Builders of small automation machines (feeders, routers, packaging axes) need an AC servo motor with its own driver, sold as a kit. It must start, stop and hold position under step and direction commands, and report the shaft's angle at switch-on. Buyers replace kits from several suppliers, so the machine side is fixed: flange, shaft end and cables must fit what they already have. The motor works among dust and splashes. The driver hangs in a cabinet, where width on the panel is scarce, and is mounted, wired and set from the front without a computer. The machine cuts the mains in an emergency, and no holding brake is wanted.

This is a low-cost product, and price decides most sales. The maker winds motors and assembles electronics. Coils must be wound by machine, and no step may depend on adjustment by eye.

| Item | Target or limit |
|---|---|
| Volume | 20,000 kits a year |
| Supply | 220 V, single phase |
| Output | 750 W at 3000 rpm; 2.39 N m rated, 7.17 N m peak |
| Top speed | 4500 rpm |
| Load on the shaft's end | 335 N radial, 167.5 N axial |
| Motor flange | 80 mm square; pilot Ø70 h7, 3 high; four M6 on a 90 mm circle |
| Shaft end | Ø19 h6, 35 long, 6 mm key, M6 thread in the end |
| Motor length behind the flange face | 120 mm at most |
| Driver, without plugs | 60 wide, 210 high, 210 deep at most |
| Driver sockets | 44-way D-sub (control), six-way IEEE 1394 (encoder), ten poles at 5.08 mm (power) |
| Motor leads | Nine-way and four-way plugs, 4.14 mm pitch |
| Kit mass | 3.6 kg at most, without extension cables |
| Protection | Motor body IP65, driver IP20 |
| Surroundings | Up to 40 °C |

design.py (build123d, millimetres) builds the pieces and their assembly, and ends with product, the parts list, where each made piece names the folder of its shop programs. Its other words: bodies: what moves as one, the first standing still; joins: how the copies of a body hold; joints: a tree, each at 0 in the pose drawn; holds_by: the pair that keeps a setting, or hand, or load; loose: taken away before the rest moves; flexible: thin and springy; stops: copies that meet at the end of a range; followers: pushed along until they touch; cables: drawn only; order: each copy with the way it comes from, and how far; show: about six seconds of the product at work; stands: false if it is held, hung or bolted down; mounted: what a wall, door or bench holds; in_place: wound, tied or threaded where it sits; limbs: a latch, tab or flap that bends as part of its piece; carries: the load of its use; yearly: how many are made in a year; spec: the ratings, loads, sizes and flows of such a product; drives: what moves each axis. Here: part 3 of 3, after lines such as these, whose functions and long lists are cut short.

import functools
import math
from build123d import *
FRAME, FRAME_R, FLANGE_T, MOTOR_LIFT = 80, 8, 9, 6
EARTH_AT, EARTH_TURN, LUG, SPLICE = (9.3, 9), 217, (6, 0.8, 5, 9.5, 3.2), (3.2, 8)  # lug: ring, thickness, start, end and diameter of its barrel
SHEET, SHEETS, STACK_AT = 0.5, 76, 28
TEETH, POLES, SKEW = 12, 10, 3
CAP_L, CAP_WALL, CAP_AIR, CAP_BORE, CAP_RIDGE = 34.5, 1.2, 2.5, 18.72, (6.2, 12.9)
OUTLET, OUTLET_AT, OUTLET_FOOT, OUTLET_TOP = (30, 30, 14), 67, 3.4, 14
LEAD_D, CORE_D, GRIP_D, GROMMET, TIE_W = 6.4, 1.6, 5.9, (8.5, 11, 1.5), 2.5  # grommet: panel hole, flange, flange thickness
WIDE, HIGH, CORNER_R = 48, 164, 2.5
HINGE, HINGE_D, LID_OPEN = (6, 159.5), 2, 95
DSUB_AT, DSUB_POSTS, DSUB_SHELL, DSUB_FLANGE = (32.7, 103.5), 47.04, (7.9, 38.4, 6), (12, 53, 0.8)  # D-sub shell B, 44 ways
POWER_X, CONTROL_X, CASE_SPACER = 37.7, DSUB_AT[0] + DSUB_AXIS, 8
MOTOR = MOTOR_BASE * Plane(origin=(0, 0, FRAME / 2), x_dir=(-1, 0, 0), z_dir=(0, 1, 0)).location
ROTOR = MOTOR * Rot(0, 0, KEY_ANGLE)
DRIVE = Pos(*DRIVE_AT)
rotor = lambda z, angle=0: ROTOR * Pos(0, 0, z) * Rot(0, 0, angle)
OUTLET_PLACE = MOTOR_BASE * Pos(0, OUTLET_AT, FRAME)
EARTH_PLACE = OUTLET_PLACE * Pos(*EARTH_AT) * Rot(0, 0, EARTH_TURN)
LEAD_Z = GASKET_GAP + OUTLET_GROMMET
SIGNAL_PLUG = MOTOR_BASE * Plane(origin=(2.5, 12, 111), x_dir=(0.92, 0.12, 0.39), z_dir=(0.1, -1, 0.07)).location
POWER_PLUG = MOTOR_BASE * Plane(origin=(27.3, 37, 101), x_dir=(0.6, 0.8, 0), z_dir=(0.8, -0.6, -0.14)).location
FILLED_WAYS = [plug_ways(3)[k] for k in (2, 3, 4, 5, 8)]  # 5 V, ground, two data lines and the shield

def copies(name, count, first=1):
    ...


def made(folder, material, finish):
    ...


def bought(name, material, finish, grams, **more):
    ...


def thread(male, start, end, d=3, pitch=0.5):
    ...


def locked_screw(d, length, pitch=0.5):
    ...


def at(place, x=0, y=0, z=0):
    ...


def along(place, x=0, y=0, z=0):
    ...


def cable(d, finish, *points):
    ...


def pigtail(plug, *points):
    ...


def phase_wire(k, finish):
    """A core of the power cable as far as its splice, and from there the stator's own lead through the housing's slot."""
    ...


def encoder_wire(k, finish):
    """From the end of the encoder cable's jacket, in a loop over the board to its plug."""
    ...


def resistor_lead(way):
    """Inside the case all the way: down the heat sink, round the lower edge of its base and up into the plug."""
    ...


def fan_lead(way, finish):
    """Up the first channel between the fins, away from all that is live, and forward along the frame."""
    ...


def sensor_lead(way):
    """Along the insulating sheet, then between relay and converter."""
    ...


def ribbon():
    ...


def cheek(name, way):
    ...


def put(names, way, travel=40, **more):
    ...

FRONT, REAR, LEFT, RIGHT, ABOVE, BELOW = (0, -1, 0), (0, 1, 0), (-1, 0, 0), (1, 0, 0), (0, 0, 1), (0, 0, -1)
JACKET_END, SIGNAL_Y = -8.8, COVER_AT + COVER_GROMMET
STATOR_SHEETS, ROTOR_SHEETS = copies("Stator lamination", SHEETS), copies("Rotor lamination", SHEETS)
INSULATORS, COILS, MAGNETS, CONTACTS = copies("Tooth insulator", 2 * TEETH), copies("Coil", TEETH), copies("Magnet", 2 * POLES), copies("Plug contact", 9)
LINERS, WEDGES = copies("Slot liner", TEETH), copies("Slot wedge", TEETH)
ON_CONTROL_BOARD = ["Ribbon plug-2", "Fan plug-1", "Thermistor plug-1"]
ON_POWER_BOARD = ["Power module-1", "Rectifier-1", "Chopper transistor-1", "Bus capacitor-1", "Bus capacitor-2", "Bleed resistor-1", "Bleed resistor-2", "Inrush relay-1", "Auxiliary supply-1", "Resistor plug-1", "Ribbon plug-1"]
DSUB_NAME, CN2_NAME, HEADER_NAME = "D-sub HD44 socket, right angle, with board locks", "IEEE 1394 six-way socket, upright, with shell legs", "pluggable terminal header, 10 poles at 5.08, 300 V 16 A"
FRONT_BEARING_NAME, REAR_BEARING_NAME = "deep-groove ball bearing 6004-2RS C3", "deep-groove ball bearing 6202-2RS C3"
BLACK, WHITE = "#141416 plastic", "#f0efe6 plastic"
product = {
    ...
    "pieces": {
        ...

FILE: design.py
        "Control board": made("control_board", "FR4", "green"),
        "Display board": made("display_board", "FR4", "green"),
        "Coil": bought("enamelled copper wire 0.75, grade 2, class F, 44 turns", "copper", "copper", 19),
        "Slot liner": bought("aramid slot paper 0.25, creased and cut to length", "aramid paper", "#e8e0c4 plastic", 0.3),
        "Slot wedge": bought("aramid slot wedge 0.25, cut to length", "aramid paper", "#e8e0c4 plastic", 0.1),
        "Stator pin": bought("dowel pin ISO 2338 3 m6 x 4", "stainless steel 303", "stainless steel", 0.2),
        "Magnet": bought("NdFeB N42SH magnet segment 11.8 x 3 x 18.9", "neodymium", "nickel", 4.6),
        "Magnet wrap": bought("resin-bonded glass banding tape 0.3", "glass fibre", "#b9a45a plastic", 3),
        "Encoder magnet": {"bought": "MAGNET 8x2.5"},  # magnetised across its diameter
        "Key": bought("parallel key DIN 6885 A 6x6x22", "steel C45", "steel", 6),
        "Front bearing outer ring": bought(FRONT_BEARING_NAME, "bearing steel 100Cr6", "steel", 37),
        "Front bearing inner ring": bought(FRONT_BEARING_NAME, "bearing steel 100Cr6", "steel", 32),
        "Rear bearing outer ring": bought(REAR_BEARING_NAME, "bearing steel 100Cr6", "steel", 24),
        "Rear bearing inner ring": bought(REAR_BEARING_NAME, "bearing steel 100Cr6", "steel", 21),
        "Bore circlip": bought("circlip DIN 472 42x1.75", "spring steel", "blackened steel", 5.4, flexible=True),
        "Shaft circlip": bought("circlip DIN 471 20x1.2", "spring steel", "blackened steel", 1.3, flexible=True),
        "Wave washer": bought("bearing preload wave washer 34.4x28x0.4, 3 high free, 80 N", "spring steel", "blackened steel", 1, flexible=True),
        "Shaft seal": bought("radial shaft seal TC 19x32x5", "rubber NBR", "#5b7090 rubber", 4),
        "Front O-ring": {"bought": "ORING 71x1.5"},
        "Rear O-ring": {"bought": "ORING 72x1.5"},
        "Grommet": bought("cable grommet 6.4 for an 8.5 hole", "rubber NBR", "black rubber", 0.3),
        "Cable tie": bought("cable tie 100 x 2.5, heat-stabilised", "PA6", BLACK, 0.1),
        "Earth lug": bought("ring terminal M3, 0.75 mm2", "copper", "tin", 0.5),
        "Lead splice": bought("insulated crimp splice, 0.75 mm2, 600 V", "copper", WHITE, 0.2),
        "Encoder board plug": bought("JST GH header and plug, 5 ways", "PA6", WHITE, 0.4),
        "Encoder plug": bought("mini universal MATE-N-LOK plug, 9 ways", "PA6 V0", WHITE, 3),
        "Power plug": bought("mini universal MATE-N-LOK plug, 4 ways, 600 V 9 A", "PA6 V0", "#d9d8d0 plastic", 1.5),
        "Plug hood": bought("strain relief boot for a 9-way plug", "TPE", BLACK, 2.5),
        "Plug contact": bought("crimp contact, tinned", "brass C260", "tin", 0.2),
        # The motor's outer screws and the encoder's go in with thread locker, which also seals the through holes under the outlet.
        "Flange screw": {"bought": "ISO4762 M4x12", "finish": "blackened steel"},
        "Bracket screw": {"bought": "ISO4762 M4x16", "finish": "blackened steel"},
        "Cover screw": {"bought": "ISO4762 M3x10", "finish": "blackened steel"},
        "Outlet screw": {"bought": "ISO4762 M3x8", "finish": "blackened steel"},
        "Encoder screw": {"bought": "ISO7045 M2.5x6"},
        "Earth screw": locked_screw(3, 5),  # its seat on the housing is masked in anodising
        **{name: locked_screw(3, 6) for name in ("Resistor screw", "Thermistor screw")},
        **{name: locked_screw(3, 8) for name in ("Tab screw", "Board screw")},
        "Module screw": locked_screw(3, 10),
        "Earth terminal": locked_screw(4, 6, 0.7),  # for the cabinet's earth wire alone
        "Case screw": bought("wafer head screw M3x5 with locking patch", "bolt steel 23MnB4", "blackened steel", 0.4, threads=[thread(True, [0, 0, 0], [0, 0, -5])]),
        "Hinge pin": bought("hinge pin 2 x 48, knurled at one end", "stainless steel 303", "blackened steel", 1.2),  # the knurl, 2.2 across, cuts into the case; drawn plain
        "Friction ring": {"bought": "ORING 2x1"},
        "Fan screw": bought("wafer head screw M3x16 with locking patch", "bolt steel 23MnB4", "blackened steel", 0.9, threads=[thread(True, [0, 0, 0], [0, 0, -16])]),
        "Fan": bought("fan 40 x 40 x 10, 5 V 0.9 W, ball bearings", "PBT-GF30 V0", BLACK, 15),
        "Thermistor": bought("NTC thermistor 10k in an M3 ring lug, insulated for 3 kV, with double-insulated leads", "copper", "tin", 0.6),
        "Case spacer": bought("hexagon spacer M3x8, male-female", "brass C360", "brass", 1.7, threads=[thread(True, [0, 0, 0], [0, 0, -6]), thread(False, [0, 0, CASE_SPACER], [0, 0, 1.5])]),
        "Jack post": bought("D-sub jack post 4-40 UNC", "brass C360", "nickel", 0.9, threads=[thread(True, [0, 0, 0], [0, 0, -5], 2.85, 0.635)]),
        "Brake resistor": bought("aluminium-clad brake resistor 50 ohm 50 W", "aluminium 6063-T6", "aluminium", 55),
        "Power module": bought("intelligent power module STGIPS20K60, 600 V 18 A, 40 A peak", "epoxy", BLACK, 14),  # the three power parts lie on thermal paste, not drawn
        "Rectifier": bought("bridge rectifier GBU8K, 800 V 8 A", "epoxy", BLACK, 4),
        "Chopper transistor": bought("IGBT STGF7NC60HD, 600 V, insulated TO-220FP", "epoxy", BLACK, 2),
        "Bus capacitor": bought("snap-in electrolytic capacitor 470 uF 400 V 105 C, 35 x 30", "aluminium 3003-H14", "#1d2740 plastic", 44),
        "Bleed resistor": bought("power metal film resistor 100 kohm 3 W 500 V", "epoxy", "#8a3b2a plastic", 1.2),
        "Inrush relay": bought("relay G5Q-1A, 12 V coil, 250 V 10 A", "PBT-GF30 V0", BLACK, 7),
        "Auxiliary supply": bought("flyback module IRM-10-15, 120-430 V DC to 15 V 10 W", "PBT-GF30 V0", BLACK, 40),
        "Resistor plug": bought("JST VH side-entry header and plug, 2 ways at 7.92, 10 A", "PA6 V0", WHITE, 1.5),
        "Power header": bought(HEADER_NAME, "PA6 V0", BLACK, 4),
        "Header pin": bought(HEADER_NAME, "brass C260", "tin", 0.06),
        "Ribbon plug": bought("box header 2 x 8 at 2.54 with its keyed ribbon cable socket", "PBT-GF30 V0", BLACK, 3),
        "Fan plug": bought("JST XH header and plug, 2 ways", "PA6 V0", WHITE, 0.4),
        "Thermistor plug": bought("JST PH header and plug, 2 ways", "PA6 V0", WHITE, 0.2),
        "Display header": bought("right-angle pin header 2 x 3 at 2.54", "brass C260", BLACK, 0.5),
        "Control socket": bought(DSUB_NAME, "PBT-GF30 V0", BLACK, 11, threads=[thread(False, [0, way * DSUB_POSTS / 2, -DSUB_FLANGE[2]], [0, way * DSUB_POSTS / 2, -DSUB_FLANGE[2] - 6], 2.85, 0.635) for way in (-1, 1)]),
        "Control socket shell": bought(DSUB_NAME, "steel DC01", "nickel", 5),
        "Encoder socket": bought(CN2_NAME, "PBT-GF30 V0", BLACK, 1.5),
        "Encoder socket shell": bought(CN2_NAME, "brass C260", "nickel", 1),
        "Warning label": bought("printed self-adhesive label: danger, 400 V; after mains off wait 5 minutes before unplugging or opening", "PC V0", "#f2c618 plastic", 0.2),
        "Digit display": bought("LED display, five digits of 6 mm, red", "epoxy", "#3a0d0d plastic", 2.5),
        "Key switch": bought("tactile switch 4.5 x 4.5 x 8", "PA6", BLACK, 0.2),
    },
    "bodies": {
        "frame": ["Front flange-1"],
        "rotor": ["Shaft-1", "Key-1", "Shaft circlip-1", "Front bearing inner ring-1", "Rear bearing inner ring-1", "End ring-1", "End ring-2", *ROTOR_SHEETS, *MAGNETS,
                  "Magnet wrap-1", "Encoder hub-1", "Encoder magnet-1"],
        "cap": ["Shaft cap-1"],
        "cover": ["Display cover-1"],
    },
    "joins": [
        *[[a, b, "weld"] for a, b in zip(STATOR_SHEETS, STATOR_SHEETS[1:])],  # four laser seams in the notches
        *[[name, "Housing-1", "press"] for name in STATOR_SHEETS],  # the housing is shrunk on
        ["Stator pin-1", "Housing-1", "press"],
        *[[name, COILS[k % TEETH], "tie"] for k, name in enumerate(INSULATORS)],
        *[[wedge, liner, "glue"] for wedge, liner in zip(WEDGES, LINERS)],  # by the varnish that the wound stator is dipped in, which is not drawn
        *[[name, "Connection board-1", "solder"] for name in COILS],
        *[[name, "Shaft-1", "press"] for name in [*ROTOR_SHEETS, "Key-1", "Front bearing inner ring-1", "Rear bearing inner ring-1"]],  # the knurl stands 0.2 over its seat; drawn plain
        *[[name, ROTOR_SHEETS[SHEETS // 8 + k // POLES * SHEETS // 2], "glue"] for k, name in enumerate(MAGNETS)],
        ["Magnet wrap-1", "Magnet-1", "glue"], ["End ring-1", ROTOR_SHEETS[0], "glue"], ["End ring-2", ROTOR_SHEETS[-1], "glue"],
        ["Encoder hub-1", "Shaft-1", "glue"], ["Encoder magnet-1", "Encoder hub-1", "glue"], ["Shaft seal-1", "Front flange-1", "press"],
        ["Encoder board plug-1", "Encoder board-1", "solder"], ["Plug hood-1", "Encoder plug-1", "press"],  # the hood is stretched over the plug
        *[[name, "Encoder plug-1" if k < len(FILLED_WAYS) else "Power plug-1", "press"] for k, name in enumerate(CONTACTS)],  # each latches by two lances
        *[[name, "Power board-1", "solder"] for name in [*ON_POWER_BOARD, "Power header-1"]],  # most leads end at the boards, and the capacitors are glued down too
        *[[name, "Control board-1", "solder"] for name in ("Control socket-1", "Encoder socket-1", "Display header-1", *ON_CONTROL_BOARD)],
        *[[name, "Display board-1", "solder"] for name in ("Display header-1", "Digit display-1", *copies("Key switch", 5))],
        ["Insulating sheet-1", "Heat sink-1", "glue"], ["Warning label-1", "Case-1", "glue"], ["Hinge pin-1", "Case-1", "press"],  # sheet and label are self-adhesive
    ],
    "joints": [
        {"name": "shaft", "type": "hinge", "on": "frame", "moves": "rotor", "at": at(MOTOR), "axis": FRONT},
        {"name": "cover", "type": "hinge", "on": "frame", "moves": "cover", "at": at(DRIVE, WIDE / 2, *HINGE), "axis": LEFT, "range": [0, LID_OPEN], "holds_by": ["Friction ring-1", "Display cover-1"]},
        {"name": "cap", "type": "slide", "on": "rotor", "moves": "cap", "at": at(MOTOR), "axis": FRONT, "range": [0, CAP_L + 10], "loose": True},  # a guard for transport, off before the motor runs
    ],
    # The lower end of each cheek springs out over its nub.
    "limbs": [cheek("left cheek", -1), cheek("right cheek", 1)],
    "followers": [{"joint": name, "between": [name, "Case-1"], "toward": -1} for name in ("left cheek", "right cheek")],
    "stops": [{"joint": "cover", "at": angle, "between": ["Display cover-1", "Case-1"]} for angle in (0, LID_OPEN)],
    # 176 turns and 0.75 ohm a phase on ten poles. With warm magnets 4.1 A give 2.4 N m (9.3 A/mm2, 52 W of copper loss when hot), and 13.5 A give 7.3 N m, saturation counted.
    # 3000 rpm rated, 4500 at most, where the peak is lower.
    "drives": [{"joint": "shaft", "by": [STATOR_SHEETS[SHEETS // 4], "Magnet-1"], "rated": 2.39, "peak": 7.17, "speed": 27000, "brake": False}],
    # Mains: 220 V, 7 A on L and N of the power header, through a ceramic T10A fuse (1500 A breaking) to the rectifier and the 310 V bus (940 uF, bled by two 100 kohm resistors, and 0.2 uF at the module's pins).
    # Earth: from the header and the M4 terminal to the heat sink; from its bosses to the shells of CN1 and CN2. The encoder's shield also ends on the motor's frame.
    # 15 V, 0.67 A, live: flyback module on the bus; it feeds the gate drives, the relay and the 5 V converter.
    # 5 V, 0.6 A of 2 A, safe to touch: converter with reinforced insulation; through the ribbon it feeds the control board, the display, the fan and, at CN2, the encoder.
    # 3.3 V is made on the power, control and encoder boards.
    # Motor: power module (18 A, 40 A peak) to U, V, W of the header; the power pigtail, 4 x 0.75 mm2, carries 4.1 A, 13.5 A for three seconds.
    # Encoder: RS-485 transceiver at CN2, biased to idle high, with a TVS array at each end of the line; the encoder pigtail is two shielded pairs. The extension cables belong to the machine.
    # Brake resistor: chopper transistor, between B1 and B3, with B3 linked to B2 at the plug; the controller holds its mean power to 25 W. There is no holding brake.
    # Fan: 5 V, 0.18 A, from its plug on the control board; it runs whenever the drive is on, and blows up the fins and along the power board.
    # Stop: on the enable, limit and emergency inputs of CN1 the controller shuts the power module down; the alarm output drops the machine's contactor through a relay.
    # In the manual's wiring diagram a second contact of the emergency stop opens the enable input, as the bus outlasts the mains.
    # Overload: the module trips itself at 34 to 36 A; the controller trips at 95 C on the thermistor on the module's pad, and sums the motor's current over time.
    # Each pigtail's jacket and its cores are listed apart, and the cores are left out at the plug
    "cables": [
        pigtail(POWER_PLUG, ((0, OUTLET_AT + JACKET_END, FRAME + LEAD_Z), FRONT), ((0, 49, FRAME + LEAD_Z), FRONT), ((-6, 36, 91), (-0.6, -0.55, 0.55)), ((-13.8, 37, 101), (-0.35, 0.75, 0.55)),
                ((-11, 54, 104), (0.7, 0.7, -0.1)), ((0, 56.5, 105), (0.9, -0.45, -0.05))),
        pigtail(SIGNAL_PLUG, ((0, SIGNAL_Y, 60), ABOVE), ((0, SIGNAL_Y, 72), ABOVE), ((6, 104, 95), (0.4, 0.4, 0.85)), ((10, 125, 106.5), REAR), ((-10, 147, 88), (-0.92, 0, -0.4)),
                ((-31, 123, 86), FRONT), ((-17, 88, 94), (0.5, -0.75, 0.45)), ((-3, 56, 109), (0.2, -1, 0.1))),
        *[encoder_wire(k, f"{colour} plastic") for k, colour in enumerate(("red", "black", "blue", "yellow", "grey"), -2)],
        *[phase_wire(k, f"{colour} plastic") for k, colour in enumerate(("red", "white", "black"))],
        cable(CORE_D, "green plastic", (at(OUTLET_PLACE, 0, JACKET_END, LEAD_Z - 1.5), (0, 1, -0.3)), (at(EARTH_PLACE, LUG[3], 0, LUG[4] / 2), along(EARTH_PLACE, -1))),
        resistor_lead(-1), resistor_lead(1), fan_lead(-1, "red plastic"), fan_lead(1, "black plastic"), sensor_lead(-1), sensor_lead(1), ribbon(),
    ],
    "order": [
        {"group": "stator", "steps": [
            {"put": STATOR_SHEETS[:1]}, *[put(name, REAR, 5) for name in STATOR_SHEETS[1:]],
            put(LINERS, REAR, 50), put(INSULATORS[:TEETH], FRONT, 15), put(INSULATORS[TEETH:], REAR, 15), {"put": COILS, "in_place": "wound"}, put(WEDGES, FRONT, 55), put("Connection board-1", REAR, 10)]},
        {"group": "rotor", "steps": [
            {"put": ["Shaft-1"]}, *[put(name, REAR, 70) for name in ["End ring-1", *ROTOR_SHEETS, "End ring-2"]],
            *[put(name, along(rotor(0, SKEW * (k // POLES) + 360 / POLES * k), 1), 10) for k, name in enumerate(MAGNETS)],
            {"put": ["Magnet wrap-1"], "in_place": "wound"}, put(["Rear bearing inner ring-1", "Rear bearing outer ring-1"], REAR, 25)]},
        # A thin sleeve over the shaft's end carries the seal's lip past the keyway.
        {"group": "front end", "steps": [
            {"put": ["Front flange-1"]}, put(["Front bearing inner ring-1", "Front bearing outer ring-1"], REAR, 25), put("Bore circlip-1", REAR, 10), put("Front O-ring-1", REAR, 20),
            put("@rotor", REAR, 70), put("Shaft circlip-1", FRONT, 45), put("Shaft seal-1", FRONT, 45)]},
        {"group": "rear end", "steps": [
            {"put": ["Rear bracket-1"]}, put("Rear O-ring-1", FRONT, 15), put("Wave washer-1", FRONT, 20)]},
        {"group": "outlet", "steps": [{"put": ["Cable outlet-1"]}, put("Grommet-1", FRONT, 10), put("Cable tie-1", BELOW, 15)]},
        {"group": "encoder", "steps": [{"put": ["Encoder board-1"]}, put("Encoder board plug-1", REAR, 10)]},
        {"group": "encoder cover", "steps": [{"put": ["Encoder cover-1"]}, put("Grommet-2", ABOVE, 10), put("Cable tie-2", BELOW, 10)]},
        # The stator's own three leads, soldered to its board, are drawn out through the slot before the motor is shut.
        {"put": ["Housing-1"]}, put("Stator pin-1", ABOVE, 10), put("@stator", REAR, 70), put("@front end", FRONT, 100), put(copies("Flange screw", 4), FRONT, 20),
        put("@rear end", REAR, 30), put(copies("Bracket screw", 4), REAR, 25),
        put("Encoder hub-1", REAR, 15), put("Encoder magnet-1", REAR, 10), put("@encoder", REAR, 15), put(copies("Encoder screw", 3), REAR, 15),
        put("Encoder gasket-1", REAR, 20), put("@encoder cover", REAR, 25), put(copies("Cover screw", 4), REAR, 30),
        # The pigtail is crimped to them and earthed in the open; its outlet then slides up the jacket to the tie and is laid over them.
        put("Outlet gasket-1", ABOVE, 10), put("Earth lug-1", ABOVE, 10), put("Earth screw-1", ABOVE, 15), *[put(f"Lead splice-{k}", ABOVE, 10) for k in (1, 3, 2)],
        put("@outlet", ABOVE, 20), put(copies("Outlet screw", 2), ABOVE, 25),
        put("Encoder plug-1", along(SIGNAL_PLUG, z=1), 20), put(CONTACTS[:len(FILLED_WAYS)], along(SIGNAL_PLUG, z=-1), 25), put("Plug hood-1", along(SIGNAL_PLUG, z=-1), 15),
        put("Power plug-1", along(POWER_PLUG, z=1), 20), put(CONTACTS[len(FILLED_WAYS):], along(POWER_PLUG, z=-1), 25),
        # A V-block backs the shaft's end while the key is pressed in.
        put("Key-1", along(ROTOR, 1), 10), put("Shaft cap-1", FRONT, 40),
        {"group": "display", "steps": [{"put": ["Display board-1"]}, put(["Digit display-1", *copies("Key switch", 5)], FRONT, 10), put("Display header-1", REAR, 10)]},
        {"group": "control", "steps": [
            {"put": ["Control board-1"]}, put(["Control socket-1", "Control socket shell-1"], LEFT, 20), put(["Encoder socket-1", "Encoder socket shell-1"], LEFT, 20),
            put(ON_CONTROL_BOARD, LEFT, 15), {"put": ["@display"], "path": [[-3, 0, 0], [0, -30, 0]]}, put(copies("Jack post", 2), FRONT, 15)]},
        {"group": "power", "steps": [{"put": ["Power board-1"]}, put(ON_POWER_BOARD, LEFT), put(["Power header-1", *copies("Header pin", 10)], LEFT)]},
        {"group": "case", "steps": [{"put": ["Case-1"]}, put("Warning label-1", FRONT, 10), put("Friction ring-1", LEFT, 10), put("Friction ring-2", RIGHT, 10), put("Display cover-1", FRONT, 20), put("Hinge pin-1", LEFT, 55)]},
        put("Heat sink-1", ABOVE, 190), put("Earth terminal-1", FRONT, 25), put("Brake resistor-1", LEFT, 30), put(copies("Resistor screw", 2), LEFT, 30), put("Insulating sheet-1", RIGHT, 30),
        put("Thermistor-1", RIGHT, 20), put("Thermistor screw-1", RIGHT, 20), put("Fan-1", BELOW, 30), put(copies("Fan screw", 2), BELOW, 25),
        put("@power", RIGHT, 60), put([*copies("Board screw", 3), *copies("Case spacer", 2)], RIGHT, 20), put([*copies("Module screw", 2), *copies("Tab screw", 2)], RIGHT, 25),
        # With both boards screwed down, the resistor is plugged in from below, and ribbon, fan and thermistor from the left, through the frame.
        {"put": ["@control"], "path": [[0, -4, 0], [60, 0, 0]]}, put(copies("Board screw", 3, 4), RIGHT, 20),
        put("@case", FRONT, 190), put(copies("Case screw", 2), RIGHT, 15),
    ],
    "show": [
        {"move": {"cap": CAP_L + 10, "cover": 90}, "seconds": 0.8}, {"move": {"shaft": 90}, "seconds": 0.6}, {"move": {"shaft": 180}, "seconds": 0.6},
        {"move": {"shaft": 1260}, "seconds": 2, "steady": True}, {"move": {"shaft": 0}, "seconds": 1.6}, {"move": {"cover": 0}, "seconds": 0.8},
    ],
    "carries": [{"on": ["Shaft-1"], "newtons": 335}, {"on": ["Shaft-1"], "newtons": 167.5, "way": REAR}],
    "stands": False,
    "mounted": ["Front flange-1", "Heat sink-1"],  # the motor bolts to its machine, the drive to the cabinet's panel
    "spec": {
        "grams": 3200,  # an estimate: 2.2 kg of motor and 1 kg of drive
        "volts": 220, "watts": 750, "ip": 20,  # the watts are the shaft's and the IP number is the drive's; the motor's body is IP65
        "mates": [["Front flange-1", "PCD 90"]],
        "loads": [{"joint": "shaft", "newton_metres": 7.17}],
    },
}
